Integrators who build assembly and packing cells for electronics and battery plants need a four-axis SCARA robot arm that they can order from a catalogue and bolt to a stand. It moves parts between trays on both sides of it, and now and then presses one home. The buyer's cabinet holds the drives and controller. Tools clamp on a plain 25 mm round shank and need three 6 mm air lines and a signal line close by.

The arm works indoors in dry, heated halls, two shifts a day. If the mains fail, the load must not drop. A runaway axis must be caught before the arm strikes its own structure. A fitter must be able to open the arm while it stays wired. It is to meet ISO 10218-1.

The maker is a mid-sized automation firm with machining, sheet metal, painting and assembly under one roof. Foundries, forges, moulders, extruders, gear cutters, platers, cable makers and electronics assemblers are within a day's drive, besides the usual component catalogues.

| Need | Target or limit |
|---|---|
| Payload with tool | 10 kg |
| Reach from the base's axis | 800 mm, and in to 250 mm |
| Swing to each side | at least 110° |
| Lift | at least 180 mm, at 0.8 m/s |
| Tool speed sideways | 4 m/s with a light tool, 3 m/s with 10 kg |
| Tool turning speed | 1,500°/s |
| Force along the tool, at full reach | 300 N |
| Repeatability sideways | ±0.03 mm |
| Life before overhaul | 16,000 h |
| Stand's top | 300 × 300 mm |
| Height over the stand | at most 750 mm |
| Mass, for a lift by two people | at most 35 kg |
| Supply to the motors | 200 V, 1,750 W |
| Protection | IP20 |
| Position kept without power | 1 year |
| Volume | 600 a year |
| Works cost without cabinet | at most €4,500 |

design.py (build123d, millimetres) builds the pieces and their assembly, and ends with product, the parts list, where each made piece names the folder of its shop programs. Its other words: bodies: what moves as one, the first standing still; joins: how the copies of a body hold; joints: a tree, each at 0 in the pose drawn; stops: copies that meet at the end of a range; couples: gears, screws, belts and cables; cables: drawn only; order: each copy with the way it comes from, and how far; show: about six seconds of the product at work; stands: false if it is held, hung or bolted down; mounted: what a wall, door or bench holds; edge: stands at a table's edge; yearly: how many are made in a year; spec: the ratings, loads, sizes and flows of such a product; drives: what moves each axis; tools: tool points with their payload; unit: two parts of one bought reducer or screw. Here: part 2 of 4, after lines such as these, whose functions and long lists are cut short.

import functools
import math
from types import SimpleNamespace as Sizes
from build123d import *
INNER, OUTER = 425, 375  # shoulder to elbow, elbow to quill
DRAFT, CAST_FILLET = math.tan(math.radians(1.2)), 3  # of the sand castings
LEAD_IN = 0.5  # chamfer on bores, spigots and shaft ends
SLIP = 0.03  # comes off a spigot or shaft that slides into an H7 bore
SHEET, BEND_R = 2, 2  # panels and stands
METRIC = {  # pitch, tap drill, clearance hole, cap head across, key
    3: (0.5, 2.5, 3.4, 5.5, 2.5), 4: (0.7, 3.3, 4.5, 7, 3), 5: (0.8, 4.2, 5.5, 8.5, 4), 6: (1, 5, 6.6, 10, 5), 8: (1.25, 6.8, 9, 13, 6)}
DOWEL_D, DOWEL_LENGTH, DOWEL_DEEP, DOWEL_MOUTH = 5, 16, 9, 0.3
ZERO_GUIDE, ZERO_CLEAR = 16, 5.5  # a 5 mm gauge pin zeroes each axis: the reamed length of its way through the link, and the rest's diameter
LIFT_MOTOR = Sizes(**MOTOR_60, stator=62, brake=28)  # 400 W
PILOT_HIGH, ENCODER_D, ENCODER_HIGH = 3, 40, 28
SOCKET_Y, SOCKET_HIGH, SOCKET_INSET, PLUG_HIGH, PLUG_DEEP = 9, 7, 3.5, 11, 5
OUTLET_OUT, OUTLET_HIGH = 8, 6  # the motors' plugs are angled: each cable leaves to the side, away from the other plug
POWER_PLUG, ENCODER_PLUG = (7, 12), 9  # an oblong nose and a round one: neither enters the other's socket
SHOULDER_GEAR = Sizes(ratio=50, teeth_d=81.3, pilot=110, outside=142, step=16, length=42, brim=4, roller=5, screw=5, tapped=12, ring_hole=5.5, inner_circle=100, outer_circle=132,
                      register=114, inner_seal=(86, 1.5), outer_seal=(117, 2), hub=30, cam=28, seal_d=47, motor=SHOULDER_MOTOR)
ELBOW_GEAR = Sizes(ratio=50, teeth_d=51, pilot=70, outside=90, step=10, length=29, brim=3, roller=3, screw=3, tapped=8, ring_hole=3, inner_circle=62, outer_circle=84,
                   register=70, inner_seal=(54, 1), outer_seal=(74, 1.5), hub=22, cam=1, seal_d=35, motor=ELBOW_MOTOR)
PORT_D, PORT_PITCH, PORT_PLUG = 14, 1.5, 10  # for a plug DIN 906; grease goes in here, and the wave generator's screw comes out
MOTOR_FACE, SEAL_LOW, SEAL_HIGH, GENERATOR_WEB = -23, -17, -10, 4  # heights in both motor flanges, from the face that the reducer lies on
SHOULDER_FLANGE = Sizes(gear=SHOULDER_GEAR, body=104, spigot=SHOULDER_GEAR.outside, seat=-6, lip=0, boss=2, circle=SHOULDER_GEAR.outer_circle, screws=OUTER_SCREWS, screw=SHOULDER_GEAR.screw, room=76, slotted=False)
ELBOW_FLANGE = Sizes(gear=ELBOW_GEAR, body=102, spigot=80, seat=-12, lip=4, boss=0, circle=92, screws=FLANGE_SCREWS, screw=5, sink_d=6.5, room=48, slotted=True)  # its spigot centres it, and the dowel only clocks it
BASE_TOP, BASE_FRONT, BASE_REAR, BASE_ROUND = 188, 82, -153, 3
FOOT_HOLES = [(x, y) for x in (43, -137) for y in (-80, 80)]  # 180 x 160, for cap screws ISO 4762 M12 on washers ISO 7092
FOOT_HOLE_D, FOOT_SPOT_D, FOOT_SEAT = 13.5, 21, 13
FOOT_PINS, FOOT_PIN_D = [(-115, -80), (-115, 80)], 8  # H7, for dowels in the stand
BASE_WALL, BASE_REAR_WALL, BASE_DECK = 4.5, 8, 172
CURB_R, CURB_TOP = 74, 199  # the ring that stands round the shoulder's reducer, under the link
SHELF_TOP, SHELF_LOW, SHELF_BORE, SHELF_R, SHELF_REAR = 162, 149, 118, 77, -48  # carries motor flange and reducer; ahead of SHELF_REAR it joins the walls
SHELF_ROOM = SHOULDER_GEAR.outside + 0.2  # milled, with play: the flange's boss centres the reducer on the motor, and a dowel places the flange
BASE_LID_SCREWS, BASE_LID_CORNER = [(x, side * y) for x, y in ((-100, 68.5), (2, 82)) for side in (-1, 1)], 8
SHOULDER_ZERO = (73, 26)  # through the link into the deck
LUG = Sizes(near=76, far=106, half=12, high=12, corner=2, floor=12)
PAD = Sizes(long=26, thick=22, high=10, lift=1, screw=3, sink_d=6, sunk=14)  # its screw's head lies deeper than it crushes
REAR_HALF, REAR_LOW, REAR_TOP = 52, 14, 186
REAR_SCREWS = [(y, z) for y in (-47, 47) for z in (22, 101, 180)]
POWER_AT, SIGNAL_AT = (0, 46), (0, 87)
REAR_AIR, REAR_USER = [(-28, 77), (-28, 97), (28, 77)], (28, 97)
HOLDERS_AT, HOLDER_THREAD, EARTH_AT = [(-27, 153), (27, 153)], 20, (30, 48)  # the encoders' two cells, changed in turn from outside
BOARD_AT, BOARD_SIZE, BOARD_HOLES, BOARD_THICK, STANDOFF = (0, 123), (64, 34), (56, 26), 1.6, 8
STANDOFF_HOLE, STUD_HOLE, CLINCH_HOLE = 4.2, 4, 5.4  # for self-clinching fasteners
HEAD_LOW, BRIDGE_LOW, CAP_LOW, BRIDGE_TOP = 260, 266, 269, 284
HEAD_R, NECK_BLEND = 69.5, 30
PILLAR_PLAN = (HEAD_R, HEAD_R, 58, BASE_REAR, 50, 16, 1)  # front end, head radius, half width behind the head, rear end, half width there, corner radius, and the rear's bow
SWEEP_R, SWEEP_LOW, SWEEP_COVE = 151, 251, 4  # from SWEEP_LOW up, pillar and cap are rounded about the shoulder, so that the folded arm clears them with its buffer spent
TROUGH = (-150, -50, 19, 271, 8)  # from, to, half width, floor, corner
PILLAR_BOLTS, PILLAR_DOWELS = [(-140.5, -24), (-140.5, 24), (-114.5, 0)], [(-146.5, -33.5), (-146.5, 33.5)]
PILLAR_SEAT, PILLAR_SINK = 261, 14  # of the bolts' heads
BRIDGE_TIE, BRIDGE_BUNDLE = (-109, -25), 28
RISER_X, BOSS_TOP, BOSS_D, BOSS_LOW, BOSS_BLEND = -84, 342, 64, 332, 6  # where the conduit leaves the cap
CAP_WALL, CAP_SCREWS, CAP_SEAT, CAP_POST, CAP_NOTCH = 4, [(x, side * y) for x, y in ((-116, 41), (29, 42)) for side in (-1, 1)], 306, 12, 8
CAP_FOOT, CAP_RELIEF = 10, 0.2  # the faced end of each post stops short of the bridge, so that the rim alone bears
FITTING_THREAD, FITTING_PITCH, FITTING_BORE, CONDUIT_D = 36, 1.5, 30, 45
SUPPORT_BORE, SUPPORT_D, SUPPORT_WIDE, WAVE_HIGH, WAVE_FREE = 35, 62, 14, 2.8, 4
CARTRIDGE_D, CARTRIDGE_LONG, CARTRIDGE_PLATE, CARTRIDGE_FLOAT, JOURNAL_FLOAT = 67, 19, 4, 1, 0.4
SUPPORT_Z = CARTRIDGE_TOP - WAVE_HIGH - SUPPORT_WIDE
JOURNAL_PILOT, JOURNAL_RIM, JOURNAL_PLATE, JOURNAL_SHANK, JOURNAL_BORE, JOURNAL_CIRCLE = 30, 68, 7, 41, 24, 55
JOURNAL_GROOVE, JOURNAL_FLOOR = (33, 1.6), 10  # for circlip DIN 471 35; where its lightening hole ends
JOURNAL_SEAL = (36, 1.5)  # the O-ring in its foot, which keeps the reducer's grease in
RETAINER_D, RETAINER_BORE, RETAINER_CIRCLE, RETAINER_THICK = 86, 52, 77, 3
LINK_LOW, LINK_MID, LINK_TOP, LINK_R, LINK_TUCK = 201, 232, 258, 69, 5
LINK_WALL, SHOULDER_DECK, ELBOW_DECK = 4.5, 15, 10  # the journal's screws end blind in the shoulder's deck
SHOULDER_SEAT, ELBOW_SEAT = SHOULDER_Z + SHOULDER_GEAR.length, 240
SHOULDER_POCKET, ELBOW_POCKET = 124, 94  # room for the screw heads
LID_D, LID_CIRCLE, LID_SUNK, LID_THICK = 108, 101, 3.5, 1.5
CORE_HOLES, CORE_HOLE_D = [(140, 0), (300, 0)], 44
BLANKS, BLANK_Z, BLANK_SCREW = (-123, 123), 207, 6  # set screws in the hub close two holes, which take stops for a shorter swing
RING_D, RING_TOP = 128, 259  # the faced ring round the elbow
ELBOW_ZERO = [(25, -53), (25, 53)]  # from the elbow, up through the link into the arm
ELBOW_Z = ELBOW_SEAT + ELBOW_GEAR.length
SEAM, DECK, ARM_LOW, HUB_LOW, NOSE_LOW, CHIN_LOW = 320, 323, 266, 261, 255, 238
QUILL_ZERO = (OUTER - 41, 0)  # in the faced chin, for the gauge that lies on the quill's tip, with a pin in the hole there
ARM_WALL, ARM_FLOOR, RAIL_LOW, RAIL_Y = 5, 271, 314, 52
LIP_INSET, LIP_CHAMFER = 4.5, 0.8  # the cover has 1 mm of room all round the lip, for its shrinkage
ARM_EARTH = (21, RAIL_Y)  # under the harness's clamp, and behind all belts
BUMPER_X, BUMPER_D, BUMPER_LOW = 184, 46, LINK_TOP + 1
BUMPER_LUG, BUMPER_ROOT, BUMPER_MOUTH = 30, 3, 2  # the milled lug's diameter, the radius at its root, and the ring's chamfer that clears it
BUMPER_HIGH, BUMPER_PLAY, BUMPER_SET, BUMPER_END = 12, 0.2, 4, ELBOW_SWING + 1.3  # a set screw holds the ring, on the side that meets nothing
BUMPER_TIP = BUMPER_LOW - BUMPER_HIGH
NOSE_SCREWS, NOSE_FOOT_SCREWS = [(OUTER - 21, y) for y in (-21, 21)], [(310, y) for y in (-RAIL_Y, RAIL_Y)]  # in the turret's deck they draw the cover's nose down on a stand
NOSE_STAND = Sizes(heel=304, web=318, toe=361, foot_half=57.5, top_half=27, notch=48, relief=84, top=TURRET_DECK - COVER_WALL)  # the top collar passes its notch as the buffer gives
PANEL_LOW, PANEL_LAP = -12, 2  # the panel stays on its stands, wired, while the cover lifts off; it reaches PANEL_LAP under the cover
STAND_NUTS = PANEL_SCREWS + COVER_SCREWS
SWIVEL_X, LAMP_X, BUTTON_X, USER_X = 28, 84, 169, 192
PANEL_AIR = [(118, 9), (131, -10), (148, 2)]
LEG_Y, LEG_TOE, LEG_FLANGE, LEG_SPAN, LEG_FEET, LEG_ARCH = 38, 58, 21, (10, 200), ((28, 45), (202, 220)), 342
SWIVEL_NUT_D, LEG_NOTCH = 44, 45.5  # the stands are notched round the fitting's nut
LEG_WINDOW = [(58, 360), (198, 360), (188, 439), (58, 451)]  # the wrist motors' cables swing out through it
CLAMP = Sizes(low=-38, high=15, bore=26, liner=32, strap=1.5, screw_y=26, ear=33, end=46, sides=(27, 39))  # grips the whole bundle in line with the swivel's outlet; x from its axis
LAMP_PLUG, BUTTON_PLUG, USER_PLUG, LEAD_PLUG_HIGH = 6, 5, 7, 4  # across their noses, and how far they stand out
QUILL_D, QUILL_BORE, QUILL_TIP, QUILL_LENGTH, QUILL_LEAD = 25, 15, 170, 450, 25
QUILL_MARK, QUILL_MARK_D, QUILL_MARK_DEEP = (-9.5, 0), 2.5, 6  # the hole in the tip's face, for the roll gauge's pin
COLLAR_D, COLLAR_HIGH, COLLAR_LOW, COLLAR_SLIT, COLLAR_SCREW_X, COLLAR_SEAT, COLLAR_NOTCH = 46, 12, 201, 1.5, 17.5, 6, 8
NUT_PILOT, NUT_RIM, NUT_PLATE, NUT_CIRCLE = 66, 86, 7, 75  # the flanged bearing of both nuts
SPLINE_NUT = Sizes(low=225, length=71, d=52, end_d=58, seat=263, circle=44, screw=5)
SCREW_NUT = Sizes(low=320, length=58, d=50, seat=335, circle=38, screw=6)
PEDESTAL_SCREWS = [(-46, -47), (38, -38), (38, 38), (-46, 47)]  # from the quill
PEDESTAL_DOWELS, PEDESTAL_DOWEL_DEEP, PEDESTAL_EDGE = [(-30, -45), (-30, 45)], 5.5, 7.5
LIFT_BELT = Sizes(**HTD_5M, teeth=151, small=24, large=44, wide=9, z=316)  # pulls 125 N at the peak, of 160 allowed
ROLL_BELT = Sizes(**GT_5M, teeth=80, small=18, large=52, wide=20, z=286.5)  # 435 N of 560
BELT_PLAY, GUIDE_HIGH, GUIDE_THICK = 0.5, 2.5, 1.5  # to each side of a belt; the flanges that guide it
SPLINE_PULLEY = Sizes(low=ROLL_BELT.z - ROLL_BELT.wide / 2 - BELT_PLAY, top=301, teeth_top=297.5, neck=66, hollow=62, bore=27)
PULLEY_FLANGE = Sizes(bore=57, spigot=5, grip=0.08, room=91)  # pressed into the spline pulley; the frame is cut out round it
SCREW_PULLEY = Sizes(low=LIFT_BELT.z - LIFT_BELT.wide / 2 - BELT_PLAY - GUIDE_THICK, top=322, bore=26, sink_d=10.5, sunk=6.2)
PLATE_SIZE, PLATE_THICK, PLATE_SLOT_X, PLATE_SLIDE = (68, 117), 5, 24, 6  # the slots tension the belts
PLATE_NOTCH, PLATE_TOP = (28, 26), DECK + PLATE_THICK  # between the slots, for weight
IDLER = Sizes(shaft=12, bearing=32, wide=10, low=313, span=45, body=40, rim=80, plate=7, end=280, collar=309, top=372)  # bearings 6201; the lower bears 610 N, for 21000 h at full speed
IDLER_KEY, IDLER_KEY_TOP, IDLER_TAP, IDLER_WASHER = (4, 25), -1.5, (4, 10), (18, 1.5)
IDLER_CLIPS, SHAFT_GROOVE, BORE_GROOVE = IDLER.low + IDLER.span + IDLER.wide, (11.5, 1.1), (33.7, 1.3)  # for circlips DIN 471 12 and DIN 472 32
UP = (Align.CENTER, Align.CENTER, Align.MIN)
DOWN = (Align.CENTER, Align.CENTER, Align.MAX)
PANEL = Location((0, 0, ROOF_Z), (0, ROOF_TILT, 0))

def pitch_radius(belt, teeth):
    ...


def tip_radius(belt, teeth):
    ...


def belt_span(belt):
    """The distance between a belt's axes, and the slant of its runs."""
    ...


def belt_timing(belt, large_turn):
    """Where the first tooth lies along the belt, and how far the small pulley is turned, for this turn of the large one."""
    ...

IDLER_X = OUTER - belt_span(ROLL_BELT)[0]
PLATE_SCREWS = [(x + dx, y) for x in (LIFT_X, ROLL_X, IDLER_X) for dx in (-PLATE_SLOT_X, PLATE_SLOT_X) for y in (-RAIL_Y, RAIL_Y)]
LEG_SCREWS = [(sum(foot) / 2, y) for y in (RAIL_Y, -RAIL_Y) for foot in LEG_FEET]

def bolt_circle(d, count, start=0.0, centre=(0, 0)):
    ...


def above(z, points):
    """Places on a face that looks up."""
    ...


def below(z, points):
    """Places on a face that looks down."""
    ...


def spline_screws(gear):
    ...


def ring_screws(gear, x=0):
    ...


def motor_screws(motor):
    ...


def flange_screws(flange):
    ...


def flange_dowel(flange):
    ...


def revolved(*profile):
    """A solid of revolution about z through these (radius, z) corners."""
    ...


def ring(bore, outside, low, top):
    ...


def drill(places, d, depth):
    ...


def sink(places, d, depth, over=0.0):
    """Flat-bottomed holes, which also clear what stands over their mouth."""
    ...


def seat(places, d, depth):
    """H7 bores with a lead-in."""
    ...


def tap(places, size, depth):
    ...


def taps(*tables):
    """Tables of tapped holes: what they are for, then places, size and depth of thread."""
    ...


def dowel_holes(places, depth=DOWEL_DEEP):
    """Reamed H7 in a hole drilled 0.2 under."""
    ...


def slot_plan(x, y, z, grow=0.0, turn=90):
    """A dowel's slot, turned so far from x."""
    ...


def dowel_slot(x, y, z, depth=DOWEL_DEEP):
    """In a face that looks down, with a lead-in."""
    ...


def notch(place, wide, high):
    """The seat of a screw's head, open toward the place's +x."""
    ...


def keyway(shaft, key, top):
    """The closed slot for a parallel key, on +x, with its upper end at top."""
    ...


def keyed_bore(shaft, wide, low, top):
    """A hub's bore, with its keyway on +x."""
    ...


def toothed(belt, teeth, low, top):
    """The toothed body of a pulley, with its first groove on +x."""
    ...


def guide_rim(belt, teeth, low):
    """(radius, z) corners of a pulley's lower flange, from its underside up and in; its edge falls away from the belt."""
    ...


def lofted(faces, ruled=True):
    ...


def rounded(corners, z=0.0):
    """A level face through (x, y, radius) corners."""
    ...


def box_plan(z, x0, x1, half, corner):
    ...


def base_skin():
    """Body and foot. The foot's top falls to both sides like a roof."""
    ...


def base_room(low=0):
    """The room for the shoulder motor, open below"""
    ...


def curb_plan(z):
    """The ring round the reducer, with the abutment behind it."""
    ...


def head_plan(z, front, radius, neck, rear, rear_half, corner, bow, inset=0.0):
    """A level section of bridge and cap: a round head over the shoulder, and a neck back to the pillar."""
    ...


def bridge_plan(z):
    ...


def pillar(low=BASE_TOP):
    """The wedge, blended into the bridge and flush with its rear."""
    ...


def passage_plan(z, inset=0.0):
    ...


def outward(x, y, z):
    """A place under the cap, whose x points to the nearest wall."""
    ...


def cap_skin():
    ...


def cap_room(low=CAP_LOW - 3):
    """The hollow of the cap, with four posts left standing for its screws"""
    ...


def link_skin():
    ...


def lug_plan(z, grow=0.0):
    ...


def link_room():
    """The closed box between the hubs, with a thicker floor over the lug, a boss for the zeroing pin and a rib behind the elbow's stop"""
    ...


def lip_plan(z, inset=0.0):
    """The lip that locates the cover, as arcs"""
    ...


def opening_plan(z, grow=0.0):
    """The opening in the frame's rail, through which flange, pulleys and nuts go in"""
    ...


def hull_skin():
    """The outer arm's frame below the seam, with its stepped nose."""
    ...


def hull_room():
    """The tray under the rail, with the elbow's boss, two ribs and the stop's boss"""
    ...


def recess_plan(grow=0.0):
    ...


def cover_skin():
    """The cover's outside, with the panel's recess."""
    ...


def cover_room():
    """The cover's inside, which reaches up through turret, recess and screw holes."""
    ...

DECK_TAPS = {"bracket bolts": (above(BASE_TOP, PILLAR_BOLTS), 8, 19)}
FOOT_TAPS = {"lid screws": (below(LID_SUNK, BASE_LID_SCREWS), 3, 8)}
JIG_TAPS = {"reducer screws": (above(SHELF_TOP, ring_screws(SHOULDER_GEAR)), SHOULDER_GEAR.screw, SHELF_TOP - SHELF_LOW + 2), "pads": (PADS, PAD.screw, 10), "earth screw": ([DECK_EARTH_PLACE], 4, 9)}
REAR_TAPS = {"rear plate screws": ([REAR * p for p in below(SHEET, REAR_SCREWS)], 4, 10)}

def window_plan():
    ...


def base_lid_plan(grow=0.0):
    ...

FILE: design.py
def make_base():
    with BuildPart() as base:
        add(base_skin())
        extrude(curb_plan(CURB_TOP), amount=CURB_TOP - BASE_TOP + BASE_ROUND + 1, dir=(0, 0, -1))
        add(base_room(), mode=Mode.SUBTRACT)
        seat(above(CURB_TOP, [(0, 0)]), SHELF_ROOM, CURB_TOP - SHELF_TOP)
        sink(above(SHELF_TOP, [(0, 0)]), SHELF_BORE, SHELF_TOP - SHELF_LOW + 1)
        sink(above(SHELF_TOP, flange_dowel(SHOULDER_FLANGE)), DOWEL_D, SHELF_TOP - SHELF_LOW + 1)  # reamed H7
        extrude(passage_plan(BASE_TOP), amount=BASE_TOP - BASE_DECK + 3, dir=(0, 0, -1), mode=Mode.SUBTRACT)
        extrude(window_plan(), amount=BASE_REAR_WALL + 1, dir=(1, 0, 0), mode=Mode.SUBTRACT)
        sink(above(FOOT_SEAT, FOOT_HOLES), FOOT_SPOT_D, 0, over=15)
        sink(above(FOOT_SEAT, FOOT_HOLES), FOOT_HOLE_D, FOOT_SEAT)
        sink(above(0, FOOT_PINS), FOOT_PIN_D, 0, over=22)
        dowel_holes(above(BASE_TOP, PILLAR_DOWELS + [SHOULDER_ZERO]))
        extrude(base_lid_plan(), amount=LID_SUNK, dir=(0, 0, 1), mode=Mode.SUBTRACT)
        taps(DECK_TAPS, REAR_TAPS, FOOT_TAPS, JIG_TAPS)
    return base.part


def make_base_lid():
    """Closes the base from below, clear of the stand"""
    with BuildPart() as lid:
        extrude(base_lid_plan(-0.5), amount=LID_THICK, dir=(0, 0, 1))
        sink(above(LID_THICK, BASE_LID_SCREWS), METRIC[3][2], LID_THICK)
    return lid.part


def make_shoulder_buffer():
    """The shoulder's crush pad; its back lies on z = 0"""
    with BuildPart() as pad:
        Box(PAD.long, PAD.high, PAD.thick, align=UP)
        with Locations((0, 0, PAD.thick)):
            CounterBoreHole(METRIC[PAD.screw][2] / 2, PAD.sink_d / 2, PAD.sunk)
    return pad.part


def make_rear_plate():
    with BuildPart() as plate:
        with BuildSketch():
            add(box_plan(0, -REAR_HALF, REAR_HALF, (REAR_TOP - REAR_LOW) / 2, 4).moved(Pos(0, (REAR_TOP + REAR_LOW) / 2)))
            for points, d in ((REAR_SCREWS, METRIC[4][2]), ([POWER_AT], 32.3), ([SIGNAL_AT], 25.3), (REAR_AIR + [REAR_USER], 12.3), (standoff_places(), STANDOFF_HOLE), (HOLDERS_AT, HOLDER_THREAD + 0.3), ([EARTH_AT], STUD_HOLE)):
                with Locations(*points):
                    Circle(d / 2, mode=Mode.SUBTRACT)
        extrude(amount=SHEET)
    return plate.part


def standoff_places(centre=BOARD_AT):
    return [(centre[0] + i * BOARD_HOLES[0] / 2, centre[1] + j * BOARD_HOLES[1] / 2) for i in (-1, 1) for j in (-1, 1)]


def make_battery_board():
    """Feeds the four absolute encoders from the two lithium cells while the power is off"""
    with BuildPart() as board:
        with BuildSketch():
            Rectangle(*BOARD_SIZE)
            with Locations(*standoff_places((0, 0))):
                Circle(1.6, mode=Mode.SUBTRACT)
        extrude(amount=BOARD_THICK)
    return board.part


# ---------------------------------------------------------------- motor flanges
def flange_profiles(flange):
    """(radius, z) corners: outside from the motor's face to the reducer's, and the bores as seen from each."""
    gear, c, top, room = flange.gear, LEAD_IN, flange.lip, flange.room / 2
    body, spigot = flange.body / 2, (flange.spigot - SLIP) / 2
    outside = [(body - c, MOTOR_FACE), (body, MOTOR_FACE + c), (body, flange.seat), (spigot, flange.seat), (spigot, top - c), (spigot - c, top)]
    mouth = [(gear.pilot / 2 + c, top), (gear.pilot / 2, top - c), (gear.pilot / 2, 0), (room, 0)]
    if flange.boss:  # it enters the H7 register in the flexspline's brim
        register = (gear.register - SLIP) / 2
        outside += [(register, 0), (register, flange.boss - c), (register - c, flange.boss)]
        mouth = [(register - 3, flange.boss), (room, -flange.boss)]
    gear_side = [*mouth, (room, SEAL_HIGH), (gear.seal_d / 2 + c, SEAL_HIGH), (gear.seal_d / 2, SEAL_HIGH - c), (gear.seal_d / 2, SEAL_LOW), (gear.hub / 2 + 2, SEAL_LOW)]
    motor_side = [(gear.motor.pilot / 2 + c, MOTOR_FACE), (gear.motor.pilot / 2, MOTOR_FACE + c), (gear.motor.pilot / 2, MOTOR_FACE + PILOT_HIGH + 1), (gear.hub / 2 + 2, MOTOR_FACE + PILOT_HIGH + 1)]
    return outside, gear_side, motor_side


def motor_taps(motor):
    return {"motor screws": (below(MOTOR_FACE, motor_screws(motor)), motor.screw, 2 * motor.screw + 2)}


def flange_slot(flange):
    """The dowel's slot, which points at the axis."""
    return slot_plan(*flange_dowel(flange)[0], MOTOR_FACE, turn=0)


def motor_flange(flange):
    gear, (outside, gear_side, motor_side) = flange.gear, flange_profiles(flange)
    with BuildPart() as part:
        add(revolved(*outside, *gear_side, *motor_side[::-1]))
        taps(motor_taps(gear.motor))
        sink(below(MOTOR_FACE, flange_screws(flange)), METRIC[flange.screw][2], flange.lip - MOTOR_FACE)
        if flange.slotted:
            extrude(flange_slot(flange), amount=flange.seat - MOTOR_FACE, dir=(0, 0, 1), mode=Mode.SUBTRACT)
        else:
            sink(below(MOTOR_FACE, flange_dowel(flange)), DOWEL_D, flange.lip - MOTOR_FACE)  # reamed H7
        if flange.lip:  # it holds the circular spline
            sink(below(MOTOR_FACE, spline_screws(gear)), flange.sink_d, SEAL_HIGH - MOTOR_FACE)
            sink(below(MOTOR_FACE, spline_screws(gear)), METRIC[gear.screw][2], -MOTOR_FACE)
    return part.part


def make_shoulder_flange():
    return motor_flange(SHOULDER_FLANGE)


def make_elbow_flange():
    return motor_flange(ELBOW_FLANGE)


# ---------------------------------------------------------------- upper support
RETAINER_SCREWS, JOURNAL_SCREWS = bolt_circle(RETAINER_CIRCLE, 6, 30), bolt_circle(JOURNAL_CIRCLE, 6)
BRIDGE_TAPS = {"cap, cartridge and cable tie": (above(BRIDGE_TOP, CAP_SCREWS + RETAINER_SCREWS + [BRIDGE_TIE]), 4, 10.5)}


def make_bracket():
    x0, x1, half, floor, corner = TROUGH
    with BuildPart() as bracket:
        add(pillar())
        extrude(head_plan(BRIDGE_LOW, *PILLAR_PLAN), amount=CAP_LOW - BRIDGE_LOW, dir=(0, 0, 1))
        with BuildSketch(Plane.XZ):
            with Locations((SWEEP_R, SWEEP_LOW)):
                RectangleRounded(20, BRIDGE_TOP - SWEEP_LOW, SWEEP_COVE, align=(Align.MIN, Align.MIN))
        revolve(axis=Axis.Z, mode=Mode.SUBTRACT)
        with Locations((0, 0, HEAD_LOW)):
            Cylinder(HEAD_R, BRIDGE_LOW - HEAD_LOW, align=UP)
        extrude(bridge_plan(CAP_LOW), amount=BRIDGE_TOP - CAP_LOW, dir=(0, 0, 1))
        extrude(box_plan(floor, x0, x1, half, corner), amount=BRIDGE_TOP - floor, dir=(0, 0, 1), mode=Mode.SUBTRACT)
        extrude(passage_plan(BASE_TOP), amount=floor - BASE_TOP, dir=(0, 0, 1), mode=Mode.SUBTRACT)
        seat(above(BRIDGE_TOP, [(0, 0)]), CARTRIDGE_D + CARTRIDGE_FLOAT, BRIDGE_TOP - HEAD_LOW)
        sink(above(PILLAR_SEAT, PILLAR_BOLTS), PILLAR_SINK, 0, over=floor - PILLAR_SEAT)
        sink(above(PILLAR_SEAT, PILLAR_BOLTS), METRIC[8][2], PILLAR_SEAT - BASE_TOP)
        taps(BRIDGE_TAPS)
        dowel_holes(below(BASE_TOP, PILLAR_DOWELS[:1]))
        dowel_slot(*PILLAR_DOWELS[1], BASE_TOP)
    return bracket.part


def make_bracket_cap():
    with BuildPart() as cap:
        add(cap_skin())
        add(cap_room(), mode=Mode.SUBTRACT)
        sink(above(BOSS_TOP, [(RISER_X, 0)]), FITTING_THREAD, BOSS_TOP - BOSS_LOW + 1)  # tapped M36 x 1.5
        with Locations(*above(BRIDGE_TOP + CAP_RELIEF, CAP_SCREWS)):
            Cylinder(CAP_FOOT / 2, 2, align=UP)
        for x, y in CAP_SCREWS:
            notch(outward(x, y, CAP_SEAT), CAP_NOTCH, 20)
        sink(above(CAP_SEAT, CAP_SCREWS), METRIC[4][2], CAP_SEAT - BRIDGE_TOP)
    return cap.part


def journal_profile():
    """(radius, z) corners from the pilot up to the top; z = 0 lies on the link. The bearing's seat is k5."""
    c, low = LEAD_IN, SUPPORT_Z - SHOULDER_SEAT - SHOULDER_DECK
    pilot, rim, shank, fit, top = (JOURNAL_PILOT - JOURNAL_FLOAT) / 2, JOURNAL_RIM / 2, JOURNAL_SHANK / 2, SUPPORT_BORE / 2 + 0.005, low + SUPPORT_WIDE + 4
    return [(pilot - c, -4), (pilot, c - 4), (pilot, 0), (rim, 0), (rim, JOURNAL_PLATE - c), (rim - c, JOURNAL_PLATE), (shank + 1.5, JOURNAL_PLATE), (shank, JOURNAL_PLATE + 1.5),
            (shank, low), (fit, low), (fit, top - 1), (fit - 1, top)]

def make_journal():
    """Carries the inner link into the bracket's bearing"""
    profile = journal_profile()
    top, clip = profile[-1][1], profile[-4][1] + SUPPORT_WIDE
    with BuildPart() as journal:
        add(revolved((0, profile[0][1]), *profile, (0, top)))
        add(ring(JOURNAL_GROOVE[0], SUPPORT_BORE + 1, clip, clip + JOURNAL_GROOVE[1]), mode=Mode.SUBTRACT)
        drill(above(top, [(0, 0)]), JOURNAL_BORE, top - JOURNAL_FLOOR)
        sink(above(JOURNAL_FLOOR, [(0, 0)]), PORT_D, JOURNAL_FLOOR - profile[0][1])  # tapped M14 x 1.5
        o_ring_groove(JOURNAL_SEAL, 0)
        sink(above(JOURNAL_PLATE, JOURNAL_SCREWS), METRIC[5][2], JOURNAL_PLATE)
    return journal.part


def cartridge_profiles():
    """(radius, z) corners of outside and bore, both from the lower end up; z = 0 lies on the bridge. The bore is J6."""
    c, r, bore, low, top = LEAD_IN, CARTRIDGE_D / 2, SUPPORT_D / 2, CARTRIDGE_PLATE - CARTRIDGE_LONG, CARTRIDGE_PLATE
    return [(r - c, low), (r, low + c), (r, 0), (RETAINER_D / 2, 0), (RETAINER_D / 2, top)], [(bore + c, low), (bore, low + c), (bore, top - c), (bore + c, top)]


def make_bearing_cartridge():
    """Finds its place on the bearing before it is screwed to the bridge, so that bearing and reducer share one axis"""
    outside, bore = cartridge_profiles()
    with BuildPart() as cartridge:
        add(revolved(*outside, *bore[::-1]))
        sink(above(CARTRIDGE_PLATE, RETAINER_SCREWS), 4 + CARTRIDGE_FLOAT, CARTRIDGE_PLATE)
    return cartridge.part


def make_bearing_retainer():
    """Backs the wave washer"""
    with BuildPart() as retainer:
        with BuildSketch():
            Circle(RETAINER_D / 2)
            Circle(RETAINER_BORE / 2, mode=Mode.SUBTRACT)
            with Locations(*RETAINER_SCREWS):
                Circle(METRIC[4][2] / 2, mode=Mode.SUBTRACT)
        extrude(amount=RETAINER_THICK)
    return retainer.part


# ---------------------------------------------------------------- inner link
LID_SCREWS = bolt_circle(LID_CIRCLE, 3)
LINK_TAPS = {"lid screws": (below(LINK_LOW + LID_SUNK, [(INNER + x, y) for x, y in LID_SCREWS]), 3, 8)}
LINK_ZERO = [(INNER + x, y) for x, y in ELBOW_ZERO]
HUB_TAPS = {"journal screws": (above(SHOULDER_SEAT + SHOULDER_DECK, JOURNAL_SCREWS), 5, 8.5)}
BLANK_PLACES = [Rot(0, 0, turn) * Location((LINK_R - (LINK_MID - BLANK_Z) * DRAFT, 0, BLANK_Z), (0, 90, 0)) for turn in BLANKS]
BLANK_TAPS = {"stops for a shorter swing": ([place * Pos(0, 0, 0.5) for place in BLANK_PLACES], BLANK_SCREW, 8.5)}


def make_inner_link():
    shoulder, elbow, deck = [(0, 0)], [(INNER, 0)], SHOULDER_SEAT + SHOULDER_DECK
    with BuildPart() as link:
        add(link_skin())
        extrude(lug_plan(LINK_LOW), amount=LUG.high, dir=(0, 0, -1))
        with Locations((INNER, 0, LINK_TOP)):
            Cylinder(RING_D / 2, RING_TOP - LINK_TOP, align=UP)
        add(link_room(), mode=Mode.SUBTRACT)
        seat(below(LINK_LOW, shoulder), SHOULDER_GEAR.pilot, SHOULDER_SEAT - LINK_LOW)
        sink(above(LINK_TOP, shoulder), SHOULDER_POCKET, LINK_TOP - deck)
        seat(above(deck, shoulder), JOURNAL_PILOT, SHOULDER_DECK)
        sink(above(deck, spline_screws(SHOULDER_GEAR)), METRIC[SHOULDER_GEAR.screw][2], SHOULDER_DECK)
        seat(above(RING_TOP, elbow), ELBOW_GEAR.outside, RING_TOP - ELBOW_SEAT)
        sink(below(LINK_LOW, elbow), ELBOW_POCKET, ELBOW_SEAT - ELBOW_DECK - LINK_LOW)
        sink(below(LINK_LOW, elbow), LID_D + 1, LID_SUNK)
        sink(above(ELBOW_SEAT, ring_screws(ELBOW_GEAR, INNER)), METRIC[3][2], ELBOW_DECK)
        sink(above(ELBOW_SEAT, elbow), PORT_D, ELBOW_DECK)  # tapped M14 x 1.5
        taps(LINK_TAPS, HUB_TAPS, BLANK_TAPS)
        seat(below(LINK_LOW, CORE_HOLES), CORE_HOLE_D, LINK_WALL + 1)
        for mouths, ends, length in ((above(LINK_TOP, [SHOULDER_ZERO]), below(LINK_LOW, [SHOULDER_ZERO]), LINK_TOP - LINK_LOW), (below(LINK_LOW, LINK_ZERO), above(RING_TOP, LINK_ZERO), RING_TOP - LINK_LOW)):
            drill(mouths, ZERO_CLEAR, length - ZERO_GUIDE)
            dowel_holes(ends, ZERO_GUIDE + 1)
    return link.part


def make_link_lid():
    """Closes the pocket of the elbow's screws"""
    with BuildPart() as lid:
        with BuildSketch():
            Circle(LID_D / 2)
            with Locations(*LID_SCREWS):
                Circle(METRIC[3][2] / 2, mode=Mode.SUBTRACT)
        extrude(amount=LID_THICK)
    return lid.part


# ---------------------------------------------------------------- outer arm
def at_quill(points):
    return [(OUTER + x, y) for x, y in points]


def nut_screws():
    return bolt_circle(NUT_CIRCLE, 6, 30)


FLANGE_SEAT = ELBOW_Z - ELBOW_FLANGE.seat
SEAT_TAPS = {"flange screws": (above(FLANGE_SEAT, flange_screws(ELBOW_FLANGE)), ELBOW_FLANGE.screw, 11), "nut screws": (above(SPLINE_NUT.seat, at_quill(nut_screws())), 5, 11)}
RAIL_TAPS = {"motor plates, nose stand and earth": (above(DECK, PLATE_SCREWS + NOSE_FOOT_SCREWS + [ARM_EARTH]), 4, 11), "stands and pedestal": (above(DECK, LEG_SCREWS + at_quill(PEDESTAL_SCREWS)), 5, 11)}
KEEL_ZERO = below(ARM_LOW, ELBOW_ZERO) + below(CHIN_LOW, [QUILL_ZERO])
PULLEY_ROOM = SPLINE_PULLEY.low - GUIDE_THICK - 2


def make_arm_frame():
    flange, quill = ELBOW_FLANGE, [(OUTER, 0)]
    with BuildPart() as frame:
        add(hull_skin())
        with Locations((BUMPER_X, 0, BUMPER_LOW)):
            Cylinder(BUMPER_LUG / 2, BUMPER_HIGH, align=DOWN)
        lug_edge = lambda z: frame.edges().filter_by(GeomType.CIRCLE).sort_by_distance((BUMPER_X, 0, z))[0]
        fillet(lug_edge(BUMPER_LOW), BUMPER_ROOT)
        chamfer(lug_edge(BUMPER_TIP), LEAD_IN)
        add(lofted([lip_plan(SEAM), lip_plan(DECK - LIP_CHAMFER), lip_plan(DECK, LIP_CHAMFER)]))
        add(hull_room(), mode=Mode.SUBTRACT)
        extrude(opening_plan(RAIL_LOW - 1), amount=DECK - RAIL_LOW + 1, dir=(0, 0, 1), mode=Mode.SUBTRACT)
        sink(above(FLANGE_SEAT, [(0, 0)]), flange.body + 1, 0, over=5)
        seat(above(FLANGE_SEAT, [(0, 0)]), flange.spigot, FLANGE_SEAT - HUB_LOW)
        sink(above(SPLINE_NUT.seat, quill), NUT_RIM + 1, 0, over=PULLEY_ROOM - SPLINE_NUT.seat)
        sink(above(PULLEY_ROOM, quill), PULLEY_FLANGE.room, 0, over=12)
        seat(above(SPLINE_NUT.seat, quill), NUT_PILOT, SPLINE_NUT.seat - CHIN_LOW)
        dowel_holes(above(DECK, at_quill(PEDESTAL_DOWELS)), PEDESTAL_DOWEL_DEEP)
        drill(above(FLANGE_SEAT, flange_dowel(flange)), DOWEL_D, DOWEL_DEEP + 1)  # reamed H7
        dowel_holes(KEEL_ZERO)
        taps(SEAT_TAPS, RAIL_TAPS)
    return frame.part


BUMPER_SET_PLACE = Location((BUMPER_D / 2, 0, BUMPER_HIGH / 2), (0, 90, 0))


def bumper_profiles():
    """(radius, z) corners of outside and bore, both from the boss on."""
    c, r, bore = LEAD_IN, BUMPER_D / 2, (BUMPER_LUG + BUMPER_PLAY) / 2
    return [(r, 0), (r, BUMPER_HIGH - c), (r - c, BUMPER_HIGH)], [(bore + BUMPER_MOUTH, 0), (bore, BUMPER_MOUTH), (bore, BUMPER_HIGH)]


def make_elbow_buffer():
    """The elbow's crush ring, which slips over the lug under the arm."""
    outside, bore = bumper_profiles()
    with BuildPart() as bumper:
        add(revolved(*outside, *bore[::-1]))
        sink([BUMPER_SET_PLACE], BUMPER_SET, BUMPER_D / 2)  # tapped M4
    return bumper.part


def make_motor_plate():
    """Carries a 60 mm motor or the idler, and slides to tension the belt"""
    with BuildPart() as plate:
        with BuildSketch():
            RectangleRounded(*PLATE_SIZE, 4)
            Circle(LIFT_MOTOR.pilot / 2 + 0.15, mode=Mode.SUBTRACT)
            with Locations(*motor_screws(LIFT_MOTOR)):
                Circle(LIFT_MOTOR.screw / 2, mode=Mode.SUBTRACT)  # tapped M5
            with GridLocations(2 * PLATE_SLOT_X, 2 * RAIL_Y, 2, 2):
                SlotCenterToCenter(PLATE_SLIDE, METRIC[4][2], mode=Mode.SUBTRACT)
            with GridLocations(0, PLATE_SIZE[1], 1, 2):
                RectangleRounded(PLATE_NOTCH[0], 2 * PLATE_NOTCH[1], 6, mode=Mode.SUBTRACT)
        extrude(amount=PLATE_THICK)
    return plate.part


def idler_housing_profiles():
    """(radius, z) corners of outside and bore, both from the lower end up; z = 0 lies on the motor plate."""
    c, body, pilot, bore = LEAD_IN, IDLER.body / 2, (LIFT_MOTOR.pilot - SLIP) / 2, IDLER.bearing / 2
    floor, top = IDLER.low - PLATE_TOP, IDLER.top - PLATE_TOP
    outside = [(body - c, floor - 2), (body, floor - 2 + c), (body, -PILOT_HIGH), (pilot - c, -PILOT_HIGH), (pilot, c - PILOT_HIGH), (pilot, 0), (IDLER.rim / 2, 0),
               (IDLER.rim / 2, IDLER.plate), (body, IDLER.plate), (body, top - c), (body - c, top)]
    return outside, [(bore - 2, floor - 2), (bore - 2, floor), (bore, floor), (bore, top - c), (bore + c, top)]


def make_idler_housing():
    """Holds two bearings 6201 and has a 60 mm motor's pilot and holes"""
    outside, bore = idler_housing_profiles()
    clip = IDLER_CLIPS - PLATE_TOP
    with BuildPart() as housing:
        add(revolved(*outside, *bore[::-1]))
        add(ring(IDLER.bearing - 1, BORE_GROOVE[0], clip, clip + BORE_GROOVE[1]), mode=Mode.SUBTRACT)
        sink(above(IDLER.plate, motor_screws(LIFT_MOTOR)), METRIC[5][2], IDLER.plate)
    return housing.part


def idler_shaft_profile():
    """(radius, z) corners from the pulley end up; z = 0 is the collar's lower face. The bearings' seat is k5."""
    c, r, fit = LEAD_IN, (IDLER.shaft - 0.02) / 2, IDLER.shaft / 2 + 0.005
    low, shoulder, top = IDLER.end - IDLER.collar, IDLER.low - IDLER.collar, IDLER.top - IDLER.collar
    return [(r - c, low), (r, low + c), (r, 0), (8, 0), (8, shoulder), (fit, shoulder), (fit, top - c), (fit - c, top)]


def make_idler_shaft():
    """Joins the roll drive's two belt stages"""
    profile = idler_shaft_profile()
    low, top, clip = profile[0][1], profile[-1][1], IDLER_CLIPS - IDLER.collar
    with BuildPart() as shaft:
        add(revolved((0, low), *profile, (0, top)))
        add(ring(SHAFT_GROOVE[0], IDLER.shaft + 1, clip, clip + SHAFT_GROOVE[1]), mode=Mode.SUBTRACT)
        keyway(IDLER.shaft, IDLER_KEY, IDLER_KEY_TOP)
        tap(below(low, [(0, 0)]), *IDLER_TAP)
    return shaft.part


def make_idler_spacer():
    """Between the outer rings of the idler's bearings"""
    with BuildPart() as spacer:
        add(ring(IDLER.bearing - 4, IDLER.bearing - 0.2, 0, IDLER.span - IDLER.wide))
    return spacer.part


def pedestal_plan():
    corners = rounded([(x, y, 0) for x, y in PEDESTAL_SCREWS])
    return Face(corners.outer_wire().offset_2d(PEDESTAL_EDGE))


def make_nut_pedestal():
    """Carries the ball screw nut above the spline nut"""
    thick = SCREW_NUT.seat - DECK
    with BuildPart() as pedestal:
        extrude(pedestal_plan(), amount=thick, dir=(0, 0, 1))
        seat(above(thick, [(0, 0)]), NUT_PILOT, thick)
        sink(above(thick, nut_screws()), 5, thick)  # tapped M5
        sink(above(thick, PEDESTAL_SCREWS), METRIC[5][2], thick)
        dowel_holes(below(0, PEDESTAL_DOWELS[:1]), thick)
        dowel_slot(*PEDESTAL_DOWELS[1], 0, thick)
    return pedestal.part


def spline_pulley_profiles():
    """(radius, z) corners of the blank's outside and bore, both from the lower face up; z = 0 lies on the nut."""
    p, c, nut, face = SPLINE_PULLEY, LEAD_IN, SPLINE_NUT.d / 2, SPLINE_NUT.low + SPLINE_NUT.length
    r, low, teeth, top = tip_radius(ROLL_BELT, ROLL_BELT.large), p.low - face, p.teeth_top - face, p.top - face
    return ([(r, low), (r, teeth), (p.neck / 2, teeth), (p.neck / 2, top - c), (p.neck / 2 - c, top)],
            [(p.hollow / 2 + c, low), (p.hollow / 2, low + c), (p.hollow / 2, -5), (nut + c, -5), (nut, c - 5), (nut, 0), (p.bore / 2, 0), (p.bore / 2, top)])


def make_spline_pulley():
    """5MGT, 52 teeth; turns the spline nut"""
    outside, bore = spline_pulley_profiles()
    (_, low), (_, teeth), top = *outside[:2], outside[-1][1]
    with BuildPart() as pulley:
        add(toothed(ROLL_BELT, ROLL_BELT.large, low, teeth))
        add(revolved((0, teeth), *outside[2:], (0, top)))
        add(revolved((0, low), *bore, (0, top)), mode=Mode.SUBTRACT)
        sink(above(top, bolt_circle(SPLINE_NUT.circle, 6)), METRIC[SPLINE_NUT.screw][2], top)
    return pulley.part


def pulley_flange_profile():
    """(radius, z) corners of the outside, from the underside up; z = 0 lies on the pulley."""
    spigot, top = (SPLINE_PULLEY.hollow + PULLEY_FLANGE.grip) / 2, PULLEY_FLANGE.spigot
    return [*guide_rim(ROLL_BELT, ROLL_BELT.large, -GUIDE_THICK), (spigot, 0), (spigot, top - LEAD_IN), (spigot - LEAD_IN, top)]


def make_pulley_flange():
    """Carries the roll belt's lower edge on the spline pulley"""
    with BuildPart() as flange:
        add(revolved((PULLEY_FLANGE.bore / 2, -GUIDE_THICK), *pulley_flange_profile(), (PULLEY_FLANGE.bore / 2, PULLEY_FLANGE.spigot)))
    return flange.part


def screw_pulley_profiles():
    """(radius, z) corners of the blank's outside and bore, both from the lower face up; z = 0 lies on the nut."""
    p, c, nut = SCREW_PULLEY, LEAD_IN, SCREW_NUT.d / 2
    r, low, top = tip_radius(LIFT_BELT, LIFT_BELT.large), p.low - SCREW_NUT.low, p.top - SCREW_NUT.low
    return [*guide_rim(LIFT_BELT, LIFT_BELT.large, low), (r, low + GUIDE_THICK), (r, top)], [(p.bore / 2, low), (p.bore / 2, 0), (nut, 0), (nut, top - c), (nut + c, top)]


def make_screw_pulley():
    """HTD 5M, 44 teeth, with its flange; turns the ball screw nut"""
    outside, bore = screw_pulley_profiles()
    low, top, holes = outside[0][1], outside[-1][1], bolt_circle(SCREW_NUT.circle, 6)
    with BuildPart() as pulley:
        add(revolved((0, low), *outside[:3], (0, low + GUIDE_THICK)))
        add(toothed(LIFT_BELT, LIFT_BELT.large, low + GUIDE_THICK, top))
        add(revolved((0, low), *bore, (0, top)), mode=Mode.SUBTRACT)
        sink(below(low, holes), SCREW_PULLEY.sink_d, SCREW_PULLEY.sunk)
        sink(below(low, holes), METRIC[SCREW_NUT.screw][2], -low)
    return pulley.part


def collar_profiles():
    c, bore, r = LEAD_IN, QUILL_D / 2, COLLAR_D / 2
    return [(r - 1, 0), (r, 1), (r, COLLAR_HIGH - 1), (r - 1, COLLAR_HIGH)], [(bore + c, 0), (bore, c), (bore, COLLAR_HIGH - c), (bore + c, COLLAR_HIGH)]


COLLAR_SCREW = Location((COLLAR_SCREW_X, -COLLAR_SEAT, COLLAR_HIGH / 2), (90, 0, 0))


def make_stop_collar():
    outside, bore = collar_profiles()
    with BuildPart() as collar:
        add(revolved(*outside, *bore[::-1]))
        Box(COLLAR_D, COLLAR_SLIT, 3 * COLLAR_HIGH, align=(Align.MIN, Align.CENTER, Align.CENTER), mode=Mode.SUBTRACT)
        notch(COLLAR_SCREW, COLLAR_NOTCH, 20)
        sink([COLLAR_SCREW], METRIC[4][2], COLLAR_SEAT)
        sink([COLLAR_SCREW], 4, 30)  # tapped M4
    return collar.part


def on_panel(x, y, z):
    """A point given on the panel, in the outer arm's coordinates."""
    return (PANEL * Pos(x, y, z)).position


def leg_web():
    """The stand's web between its bends, as a face with x along the arm and y up."""
    (a, b), (c, d) = LEG_FEET
    low, (rear, front) = DECK + SHEET + BEND_R, [on_panel(x, 0, PANEL_LOW - SHEET - BEND_R) for x in LEG_SPAN]
    web = rounded([(a, low, 0), (b, low, 0), (b, LEG_ARCH, 6), (c, LEG_ARCH, 6), (c, low, 0), (d, low, 0), (d, LEG_ARCH + 8, 20), (front.X, front.Z, 0), (rear.X, rear.Z, 0), (a, LEG_ARCH + 8, 20)])
    holes = [on_panel(SWIVEL_X + x, 0, CLAMP.low + CLAMP.high / 2) for x in CLAMP.sides]
    return Face(web.outer_wire(), [rounded([(x, z, 10) for x, z in LEG_WINDOW]).outer_wire(), *[Pos(p.X, p.Z) * Wire.make_circle(METRIC[4][2] / 2) for p in holes]])


def bent_flange(reach):
    """The section of a bend and its flange: the bend's centre is the origin, the web comes down to -x, the flange runs along +x."""
    with BuildSketch() as section:
        Circle(BEND_R + SHEET)
        Circle(BEND_R, mode=Mode.SUBTRACT)
        Rectangle(10, 10, align=(Align.MAX, Align.MAX), mode=Mode.INTERSECT)
        with Locations((0, -BEND_R)):
            Rectangle(reach, SHEET, align=(Align.MIN, Align.MAX))
    return section.sketch


def make_left_stand():
    """One of the two bent legs that carry panel, cover and conduit"""
    foot_y, top_y, top_z = LEG_Y + SHEET + BEND_R, LEG_Y - BEND_R, PANEL_LOW
    with BuildPart() as leg:
        extrude(Plane.XZ.offset(-LEG_Y) * leg_web(), amount=SHEET, dir=(0, 1, 0))
        for x0, x1 in LEG_FEET:
            extrude(Plane(origin=(x0, foot_y, DECK + SHEET + BEND_R), x_dir=(0, 1, 0), z_dir=(1, 0, 0)) * bent_flange(LEG_TOE - foot_y), amount=x1 - x0, dir=(1, 0, 0))
        run = on_panel(1, 0, 0) - on_panel(0, 0, 0)
        extrude(Plane(origin=on_panel(LEG_SPAN[0], top_y, top_z - SHEET - BEND_R), x_dir=(0, -1, 0), z_dir=run) * bent_flange(top_y - LEG_FLANGE), amount=LEG_SPAN[1] - LEG_SPAN[0], dir=run)
        sink(above(DECK + SHEET, LEG_SCREWS[:2]), METRIC[5][2], SHEET)
        sink([PANEL * p for p in above(top_z, STAND_NUTS[1::2])], CLINCH_HOLE, SHEET)
        sink([PANEL * Pos(SWIVEL_X, 0, top_z)], LEG_NOTCH, SHEET)
    return leg.part


def make_right_stand():
    with BuildPart() as leg:
        add(mirror(make_left_stand(), Plane.XZ, mode=Mode.PRIVATE))
    return leg.part


SADDLE_HOLES = [Location((CLAMP.liner / 2, y, CLAMP.high / 2), (0, -90, 0)) for y in (-CLAMP.screw_y, CLAMP.screw_y)]
CLAMP_HOLES = [Location((x, side * LEG_Y, CLAMP.high / 2), (-90 * side, 0, 0)) for side in (-1, 1) for x in CLAMP.sides]


def make_clamp_bracket():
    """A channel between the stands, to which a saddle clamps the harness; its origin lies on the swivel's axis"""
    back = CLAMP.liner / 2
    with BuildPart() as bracket:
        with BuildSketch():
            for inset, mode in ((0, Mode.ADD), (SHEET, Mode.SUBTRACT)):
                with Locations((back + inset, 0)):
                    RectangleRounded(2 * CLAMP.end, 2 * (LEG_Y - inset), BEND_R + SHEET - inset, align=(Align.MIN, Align.CENTER), mode=mode)
            Rectangle(2 * CLAMP.end, 2 * LEG_Y, mode=Mode.INTERSECT)
        extrude(amount=CLAMP.high)
        sink(SADDLE_HOLES + CLAMP_HOLES, CLINCH_HOLE, SHEET)
    return bracket.part


def nose_web():
    """The nose stand's web between its bends, as a face with x across the arm and y up."""
    low, top, foot, head = DECK + SHEET + BEND_R, NOSE_STAND.top - SHEET - BEND_R, NOSE_STAND.foot_half, NOSE_STAND.top_half
    outline = lambda e, r: rounded([(1.3 * e - foot, low + e, r), (foot - 1.3 * e, low + e, r), (head - 0.6 * e, top - e, r), (0.6 * e - head, top - e, r)]).outer_wire()
    return Face(outline(0, 0), [outline(14, 8)])


def make_nose_stand():
    """A bent leg on the rail, which reaches under the turret's deck"""
    s = NOSE_STAND
    rear, front = s.web - BEND_R, s.web + SHEET + BEND_R
    with BuildPart() as stand:
        extrude(Plane.YZ.offset(s.web) * nose_web(), amount=SHEET, dir=(1, 0, 0))
        extrude(Plane(origin=(rear, -s.foot_half, DECK + SHEET + BEND_R), x_dir=(-1, 0, 0), z_dir=(0, 1, 0)) * bent_flange(rear - s.heel), amount=2 * s.foot_half, dir=(0, 1, 0))
        extrude(Plane(origin=(front, -s.top_half, s.top - SHEET - BEND_R), x_dir=(1, 0, 0), z_dir=(0, 1, 0)) * bent_flange(s.toe - front), amount=2 * s.top_half, dir=(0, 1, 0))
        sink(above(DECK + SHEET, NOSE_FOOT_SCREWS), METRIC[4][2], SHEET)
        sink(above(DECK + SHEET, [(IDLER_X, 0)]), s.relief, SHEET)
        sink(above(s.top, NOSE_SCREWS), CLINCH_HOLE, SHEET)
        sink(above(s.top, [(OUTER, 0)]), s.notch, SHEET)
    return stand.part


def make_cover():
    with BuildPart() as cover:
        add(cover_skin())
        add(cover_room(), mode=Mode.SUBTRACT)
    return cover.part


def make_user_panel():
    with BuildPart() as panel:
        with BuildSketch():
            add(recess_plan(PANEL_LAP))
            for points, d in ((STAND_NUTS, METRIC[4][2]), ([(SWIVEL_X, 0)], FITTING_THREAD + 0.3), ([(LAMP_X, 0)], 16.3), (PANEL_AIR + [(BUTTON_X, 0), (USER_X, 0)], 12.3)):
                with Locations(*points):
                    Circle(d / 2, mode=Mode.SUBTRACT)
        extrude(amount=SHEET, dir=(0, 0, 1))
    return panel.part


# ---------------------------------------------------------------- bought: servo motors
def motor_section(motor):
    """The square body, with its corners relieved for the screws."""
    with BuildSketch() as section:
        Rectangle(motor.frame, motor.frame)
        with PolarLocations(motor.circle / 2 + 10, 4, 45):
            SlotCenterToCenter(20, METRIC[motor.screw][3] + 2, mode=Mode.SUBTRACT)
    return section.sketch


def motor_sockets(motor):
    """The keyed sockets for power and encoder, at the motor's rear."""
    return below(-motor.stator - motor.brake - SOCKET_HIGH, [(motor.frame / 2 - SOCKET_INSET, y) for y in (-SOCKET_Y, SOCKET_Y)])


def make_stator(motor):
    with BuildPart() as stator:
        with BuildSketch():
            RectangleRounded(motor.frame, motor.frame, 7 if motor.frame > 60 else 5)
        extrude(amount=-motor.ear)
        extrude(motor_section(motor), amount=-motor.stator)
        add(revolved((0, 0), ((motor.pilot - SLIP) / 2, 0), ((motor.pilot - SLIP) / 2, PILOT_HIGH - 0.5), (motor.pilot / 2 - 0.5, PILOT_HIGH), (0, PILOT_HIGH)))
        sink(above(0, motor_screws(motor)), METRIC[motor.screw][2], motor.ear)
        sink(above(PILOT_HIGH, [(0, 0)]), motor.shaft + 0.04, motor.stator + PILOT_HIGH)
        sink(above(-12, [(0, 0)]), motor.frame / 2 + 1, motor.stator - 20)
    return stator.part


def make_rotor(motor):
    r, drum, tail = motor.shaft / 2 - 0.005, motor.frame / 4, -motor.stator - motor.brake - 12
    with BuildPart() as rotor:
        add(revolved((0, motor.reach), (r - 0.5, motor.reach), (r, motor.reach - 0.5), (r, -12.1), (drum, -12.1), (drum, 8.1 - motor.stator), (r, 8.1 - motor.stator), (r, tail), (0, tail)))
        keyway(motor.shaft, motor.key, motor.reach - 1.5)
        sink(above(motor.reach, [(0, 0)]), motor.end_screw, 2.5 * motor.end_screw)
    return rotor.part


def make_brake(motor):
    with BuildPart() as brake:
        extrude(Pos(0, 0, -motor.stator) * motor_section(motor), amount=-motor.brake)
        sink(above(-motor.stator, [(0, 0)]), motor.shaft + 0.5, motor.brake)
    return brake.part


def make_encoder(motor):
    rear, r = -motor.stator - motor.brake, ENCODER_D / 2
    with BuildPart() as encoder:
        add(revolved((0, rear - 13), (10, rear - 13), (10, rear), (r, rear), (r, rear - ENCODER_HIGH + 2), (r - 2, rear - ENCODER_HIGH), (0, rear - ENCODER_HIGH)))
        with Locations((12, 0, rear)):
            Box(motor.frame / 2 - SOCKET_INSET - 6, 2 * SOCKET_Y + 16, SOCKET_HIGH, align=(Align.MIN, Align.CENTER, Align.MAX))
        for socket, plug in zip(motor_sockets(motor), (make_power_plug(0), make_round_plug(ENCODER_PLUG, PLUG_HIGH))):
            add(socket * plug, mode=Mode.SUBTRACT)
    return encoder.part


OUTLETS = [Location((0, side * OUTLET_OUT, OUTLET_HIGH), (-90 * side, 0, 0)) for side in (1, -1)]  # of the power plug and the encoder plug


@functools.cache
def make_power_plug(grip=0.04):
    """Oblong, keyed by one cut corner, and tight in its socket; z = 0 is the socket's mouth."""
    (x, y), cut = ((v + grip) / 2 for v in POWER_PLUG), 2.5
    with BuildPart() as plug:
        with BuildSketch():
            RectangleRounded(2 * x + 4, 2 * y + 2, 2)
        extrude(amount=PLUG_HIGH)
        with BuildSketch():
            Polygon((-x, -y), (x, -y), (x, y - cut), (x - cut, y), (-x, y), align=None)
        extrude(amount=-PLUG_DEEP)
        with Locations(OUTLETS[0]):
            Cylinder(PLUG_HIGH - OUTLET_HIGH - 0.5, OUTLET_OUT, align=DOWN)
    return plug.part


@functools.cache
def make_round_plug(d, high=LEAD_PLUG_HIGH):
    """Keyed by a flat; z = 0 is the socket's mouth."""
    with BuildPart() as plug:
        add(revolved((0, -PLUG_DEEP), (d / 2, -PLUG_DEEP), (d / 2, 0), (d / 2 + 0.8, 0), (d / 2 + 0.8, high - 1), (d / 2, high), (0, high)))
        with Locations((d / 2 - 1, 0, 0)):
            Box(5, d + 1, PLUG_DEEP, align=(Align.MIN, Align.CENTER, Align.MAX), mode=Mode.SUBTRACT)
    return plug.part


def make_encoder_plug():
    with BuildPart() as plug:
        add(make_round_plug(ENCODER_PLUG, PLUG_HIGH))
        with Locations(OUTLETS[1]):
            Cylinder(ENCODER_PLUG / 2 - 1, OUTLET_OUT, align=DOWN)
    return plug.part

def make_key(wide, long):
    """A parallel key, lying on x = 0 with its upper end at z = 0."""
    with BuildPart() as key:
        with BuildSketch(Plane.YZ):
            with Locations((0, -long / 2)):
                SlotOverall(long, wide, rotation=90)
        extrude(amount=wide)
    return key.part


def key_place(shaft, key, top):
    return Pos(shaft / 2 - 0.6 * key[0], 0, top)


# ---------------------------------------------------------------- bought: strain wave reducers
def race(gear):
    """Radius and height of the cross roller bearing's pitch circle."""
    return gear.pilot / 2, (gear.step + gear.length - gear.brim) / 2 + 1.5


def o_ring_groove(size, z):
    bore, cord = size
    add(ring(bore - 0.4 * cord, bore + 2.4 * cord, z - 0.78 * cord, z + 0.78 * cord), mode=Mode.SUBTRACT)


def make_circular_spline(gear):
    (r, z), v, teeth, top = race(gear), gear.roller + 0.02, gear.teeth_d / 2 + 0.05, gear.length - gear.brim - 1
    r -= SLIP / 2
    with BuildPart() as spline:
        add(revolved((teeth, 0), (r - 0.5, 0), (r, 0.5), (r, z - v), (r - v, z), (r, z + v), (r, top), (teeth + 1.5, top), (teeth + 1.5, gear.step - 1), (teeth, gear.step - 1)))
        sink(below(0, spline_screws(gear)), gear.screw, gear.tapped)
        o_ring_groove(gear.inner_seal, 0)
    return spline.part


def make_cross_rollers(gear):
    """The rollers as one ring"""
    (r, z), v = race(gear), gear.roller
    return revolved((r - v, z), (r, z - v), (r + v, z), (r, z + v))


def make_outer_ring(gear):
    (r, z), v, outside, top = race(gear), gear.roller + 0.02, (gear.outside - SLIP) / 2, gear.length - gear.brim
    with BuildPart() as outer:
        add(revolved((r + 3.5, gear.step), (outside, gear.step), (outside, top), (r + 0.1, top), (r + 0.1, z + v - 0.1), (r + v, z), (r + 0.1, z - v + 0.1), (r + 0.1, gear.step + 3.5), (r + 3.5, gear.step + 3.5)))
        sink(above(top, ring_screws(gear)), gear.ring_hole, top - gear.step)
    return outer.part


def make_flexspline(gear):
    r, outside, register, brim, wall = gear.teeth_d / 2, (gear.outside - SLIP) / 2, gear.register / 2, gear.length - gear.brim, 0.6
    with BuildPart() as flexspline:
        add(revolved((r - wall, 1), (r, 1), (r, brim), (outside, brim), (outside, gear.length - 0.5), (outside - 0.5, gear.length), (register + LEAD_IN, gear.length), (register, gear.length - LEAD_IN),
                     (register, brim + wall), (r - wall, brim + wall)))
        sink(above(gear.length, ring_screws(gear)), METRIC[gear.screw][2], gear.brim)
        o_ring_groove(gear.outer_seal, gear.length)
    return flexspline.part


def make_wave_generator(gear):
    """z = 0 is the motor flange's face. At the shoulder its hub reaches up through the flexspline."""
    motor, r, hub, low, top = gear.motor, gear.teeth_d / 2 - 0.65, gear.hub / 2, gear.cam, gear.cam + gear.step - 3
    end = MOTOR_FACE + motor.reach
    tip = max(end + GENERATOR_WEB, top - 1)
    with BuildPart() as generator:
        add(revolved((0, SEAL_LOW - 1), (hub - 1, SEAL_LOW - 1), (hub, SEAL_LOW), (hub, low + 2), (r - 7, low + 2), (r - 7, low), (r, low), (r, top), (r - 7, top), (r - 7, top - 2), (hub, top - 2), (hub, tip), (0, tip)))
        sink(above(end + GENERATOR_WEB, [(0, 0)]), PORT_D, 0, over=gear.length)
        keyed_bore(motor.shaft, motor.key[0], SEAL_LOW - 1, end)
        sink(above(end + GENERATOR_WEB, [(0, 0)]), METRIC[motor.end_screw][2], GENERATOR_WEB)
    return generator.part


def make_lip_seal(bore, outside, wide):
    """A rotary shaft seal, its lip toward +z."""
    a, b = bore / 2, outside / 2
    return revolved((a + 0.8, 0), (b, 0), (b, wide), (b - 1, wide), (b - 1, 1), (a + 1.6, 1), (a + 1.4, wide - 0.5), (a, wide - 1), (a, wide - 1.6))


def make_o_ring(bore, cord):
    with BuildPart() as o_ring:
        Torus((bore + cord) / 2, cord / 2)
    return o_ring.part


# ---------------------------------------------------------------- bought: ball screw spline
BALL_ROWS = bolt_circle(QUILL_D + 2.4, 4, 45)


def make_quill():
    r, bore = (QUILL_D - 0.02) / 2, QUILL_BORE / 2
    with BuildPart() as quill:  # the tool end is 25 h7, plain and round up to the lower collar
        add(revolved((bore, 0), (r - 1, 0), (r, 1), (r, QUILL_LENGTH - 0.5), (r - 0.5, QUILL_LENGTH), (bore, QUILL_LENGTH)))
        sink(above(QUILL_LENGTH, BALL_ROWS), 4, QUILL_LENGTH - (COLLAR_LOW - QUILL_TIP))
        drill(below(0, [QUILL_MARK]), QUILL_MARK_D, QUILL_MARK_DEEP)
    return quill.part


def nut_races(nut, low, top, gap=0.0):
    """(radius, z) corners of the two ball rows round a rotary nut."""
    r = nut.d / 2 + gap
    return [p for z in (low + 6, top - 6) for p in ((r, z - 3 - gap), (r + 3, z), (r, z + 3 + gap))]


def make_nut_housing(nut, low, top):
    """The flanged double-row bearing of a rotary nut; z = 0 is the flange's seat"""
    r, bore = (NUT_PILOT - SLIP) / 2, nut.d / 2 + 0.03
    neck = [(r - 1.5, NUT_PLATE), (r - 1.5, top)] if top > NUT_PLATE else []
    with BuildPart() as housing:
        add(revolved((bore, low), (r - 0.5, low), (r, low + 0.5), (r, 0), (NUT_RIM / 2, 0), (NUT_RIM / 2, NUT_PLATE), *neck, (bore, top), *nut_races(nut, low, top, 0.03)[::-1]))
        sink(above(NUT_PLATE, nut_screws()), METRIC[5][2], NUT_PLATE)
    return housing.part


SPLINE_RACE, SCREW_RACE = (CHIN_LOW - SPLINE_NUT.seat, NUT_PLATE), (DECK + 1 - SCREW_NUT.seat, 19)


def make_spline_nut():
    nut, bore = SPLINE_NUT, QUILL_D / 2 + 0.02
    low, r = nut.low - nut.seat, nut.d / 2 - 0.01
    top = low + nut.length
    with BuildPart() as part:
        add(revolved((bore, low), (nut.end_d / 2 - 1, low), (nut.end_d / 2, low + 1), (nut.end_d / 2, SPLINE_RACE[0] - 1), (r, SPLINE_RACE[0] - 1), *nut_races(nut, *SPLINE_RACE), (r, top - 0.5), (r - 0.5, top), (bore, top)))
        with Locations(*above(low + 5, BALL_ROWS)):
            Cylinder(1.97, nut.length - 10, align=UP)
        sink(above(top, bolt_circle(nut.circle, 6)), nut.screw, 10)
    return part.part


def make_screw_nut():
    nut, bore = SCREW_NUT, QUILL_D / 2 + 0.02
    low, r = nut.low - nut.seat, nut.d / 2 - 0.01
    top = low + nut.length
    with BuildPart() as part:
        add(revolved((bore, low), (r - 0.5, low), (r, low + 0.5), *nut_races(nut, *SCREW_RACE), (r, top - 1), (r - 1, top), (bore, top)))
        sink(below(low, bolt_circle(nut.circle, 6)), nut.screw, 10)
    return part.part


# ---------------------------------------------------------------- bought: belts and stock pulleys
def make_belt(belt, large_turn):
    """Round its small pulley at the origin and its large one on +x."""
    (span, slant), first = belt_span(belt), belt_timing(belt, large_turn)[0]
    r1, r2, run = pitch_radius(belt, belt.small), pitch_radius(belt, belt.large), span * math.cos(slant)
    wrap, start = r2 * (math.pi + 2 * slant), math.pi / 2 + slant

    def spot(s, h):
        """The point s along the pitch line, clockwise from the small pulley's top, and h outside it."""
        s %= belt.teeth * belt.pitch
        polar = lambda x, r, a, on=0.0: (x + (r + h) * math.cos(a) + on * math.sin(a), (r + h) * math.sin(a) - on * math.cos(a))
        if s < run:
            return polar(0, r1, start, s)
        if s < run + wrap:
            return polar(span, r2, start - (s - run) / r2)
        return polar(span, r2, -start, s - run - wrap) if s < 2 * run + wrap else polar(0, r1, -start - (s - 2 * run - wrap) / r1)

    w, high = belt.root - 0.1, belt.depth - 0.14  # a tooth's radius and height; its curves are chords
    half = [(0.4 * w, high - 0.08 * w), (0.87 * w, high - 0.5 * w), (w + 0.03, 0.6 * belt.tip), (w + 0.8 * belt.tip, -0.03)]
    tooth = [(side * u, -belt.land - h) for side in (-1, 1) for u, h in half[::side]]
    a, b, c, d = (spot(s, belt.back) for s in (0, run, run + wrap, 2 * run + wrap))
    with BuildPart() as part:
        with BuildLine() as back:
            Line(a, b)
            ThreePointArc(b, (span + r2 + belt.back, 0), c)
            Line(c, d)
            ThreePointArc(d, (-r1 - belt.back, 0), a)
        inside = Wire.make_polygon([spot(first + k * belt.pitch + u, h) for k in range(belt.teeth) for u, h in tooth])
        extrude(Face(back.wire(), [inside]).moved(Pos(0, 0, -belt.wide / 2)), amount=belt.wide, dir=(0, 0, 1))
    return part.part


HUB_LONG, HUB_WALL = 9, 5.5
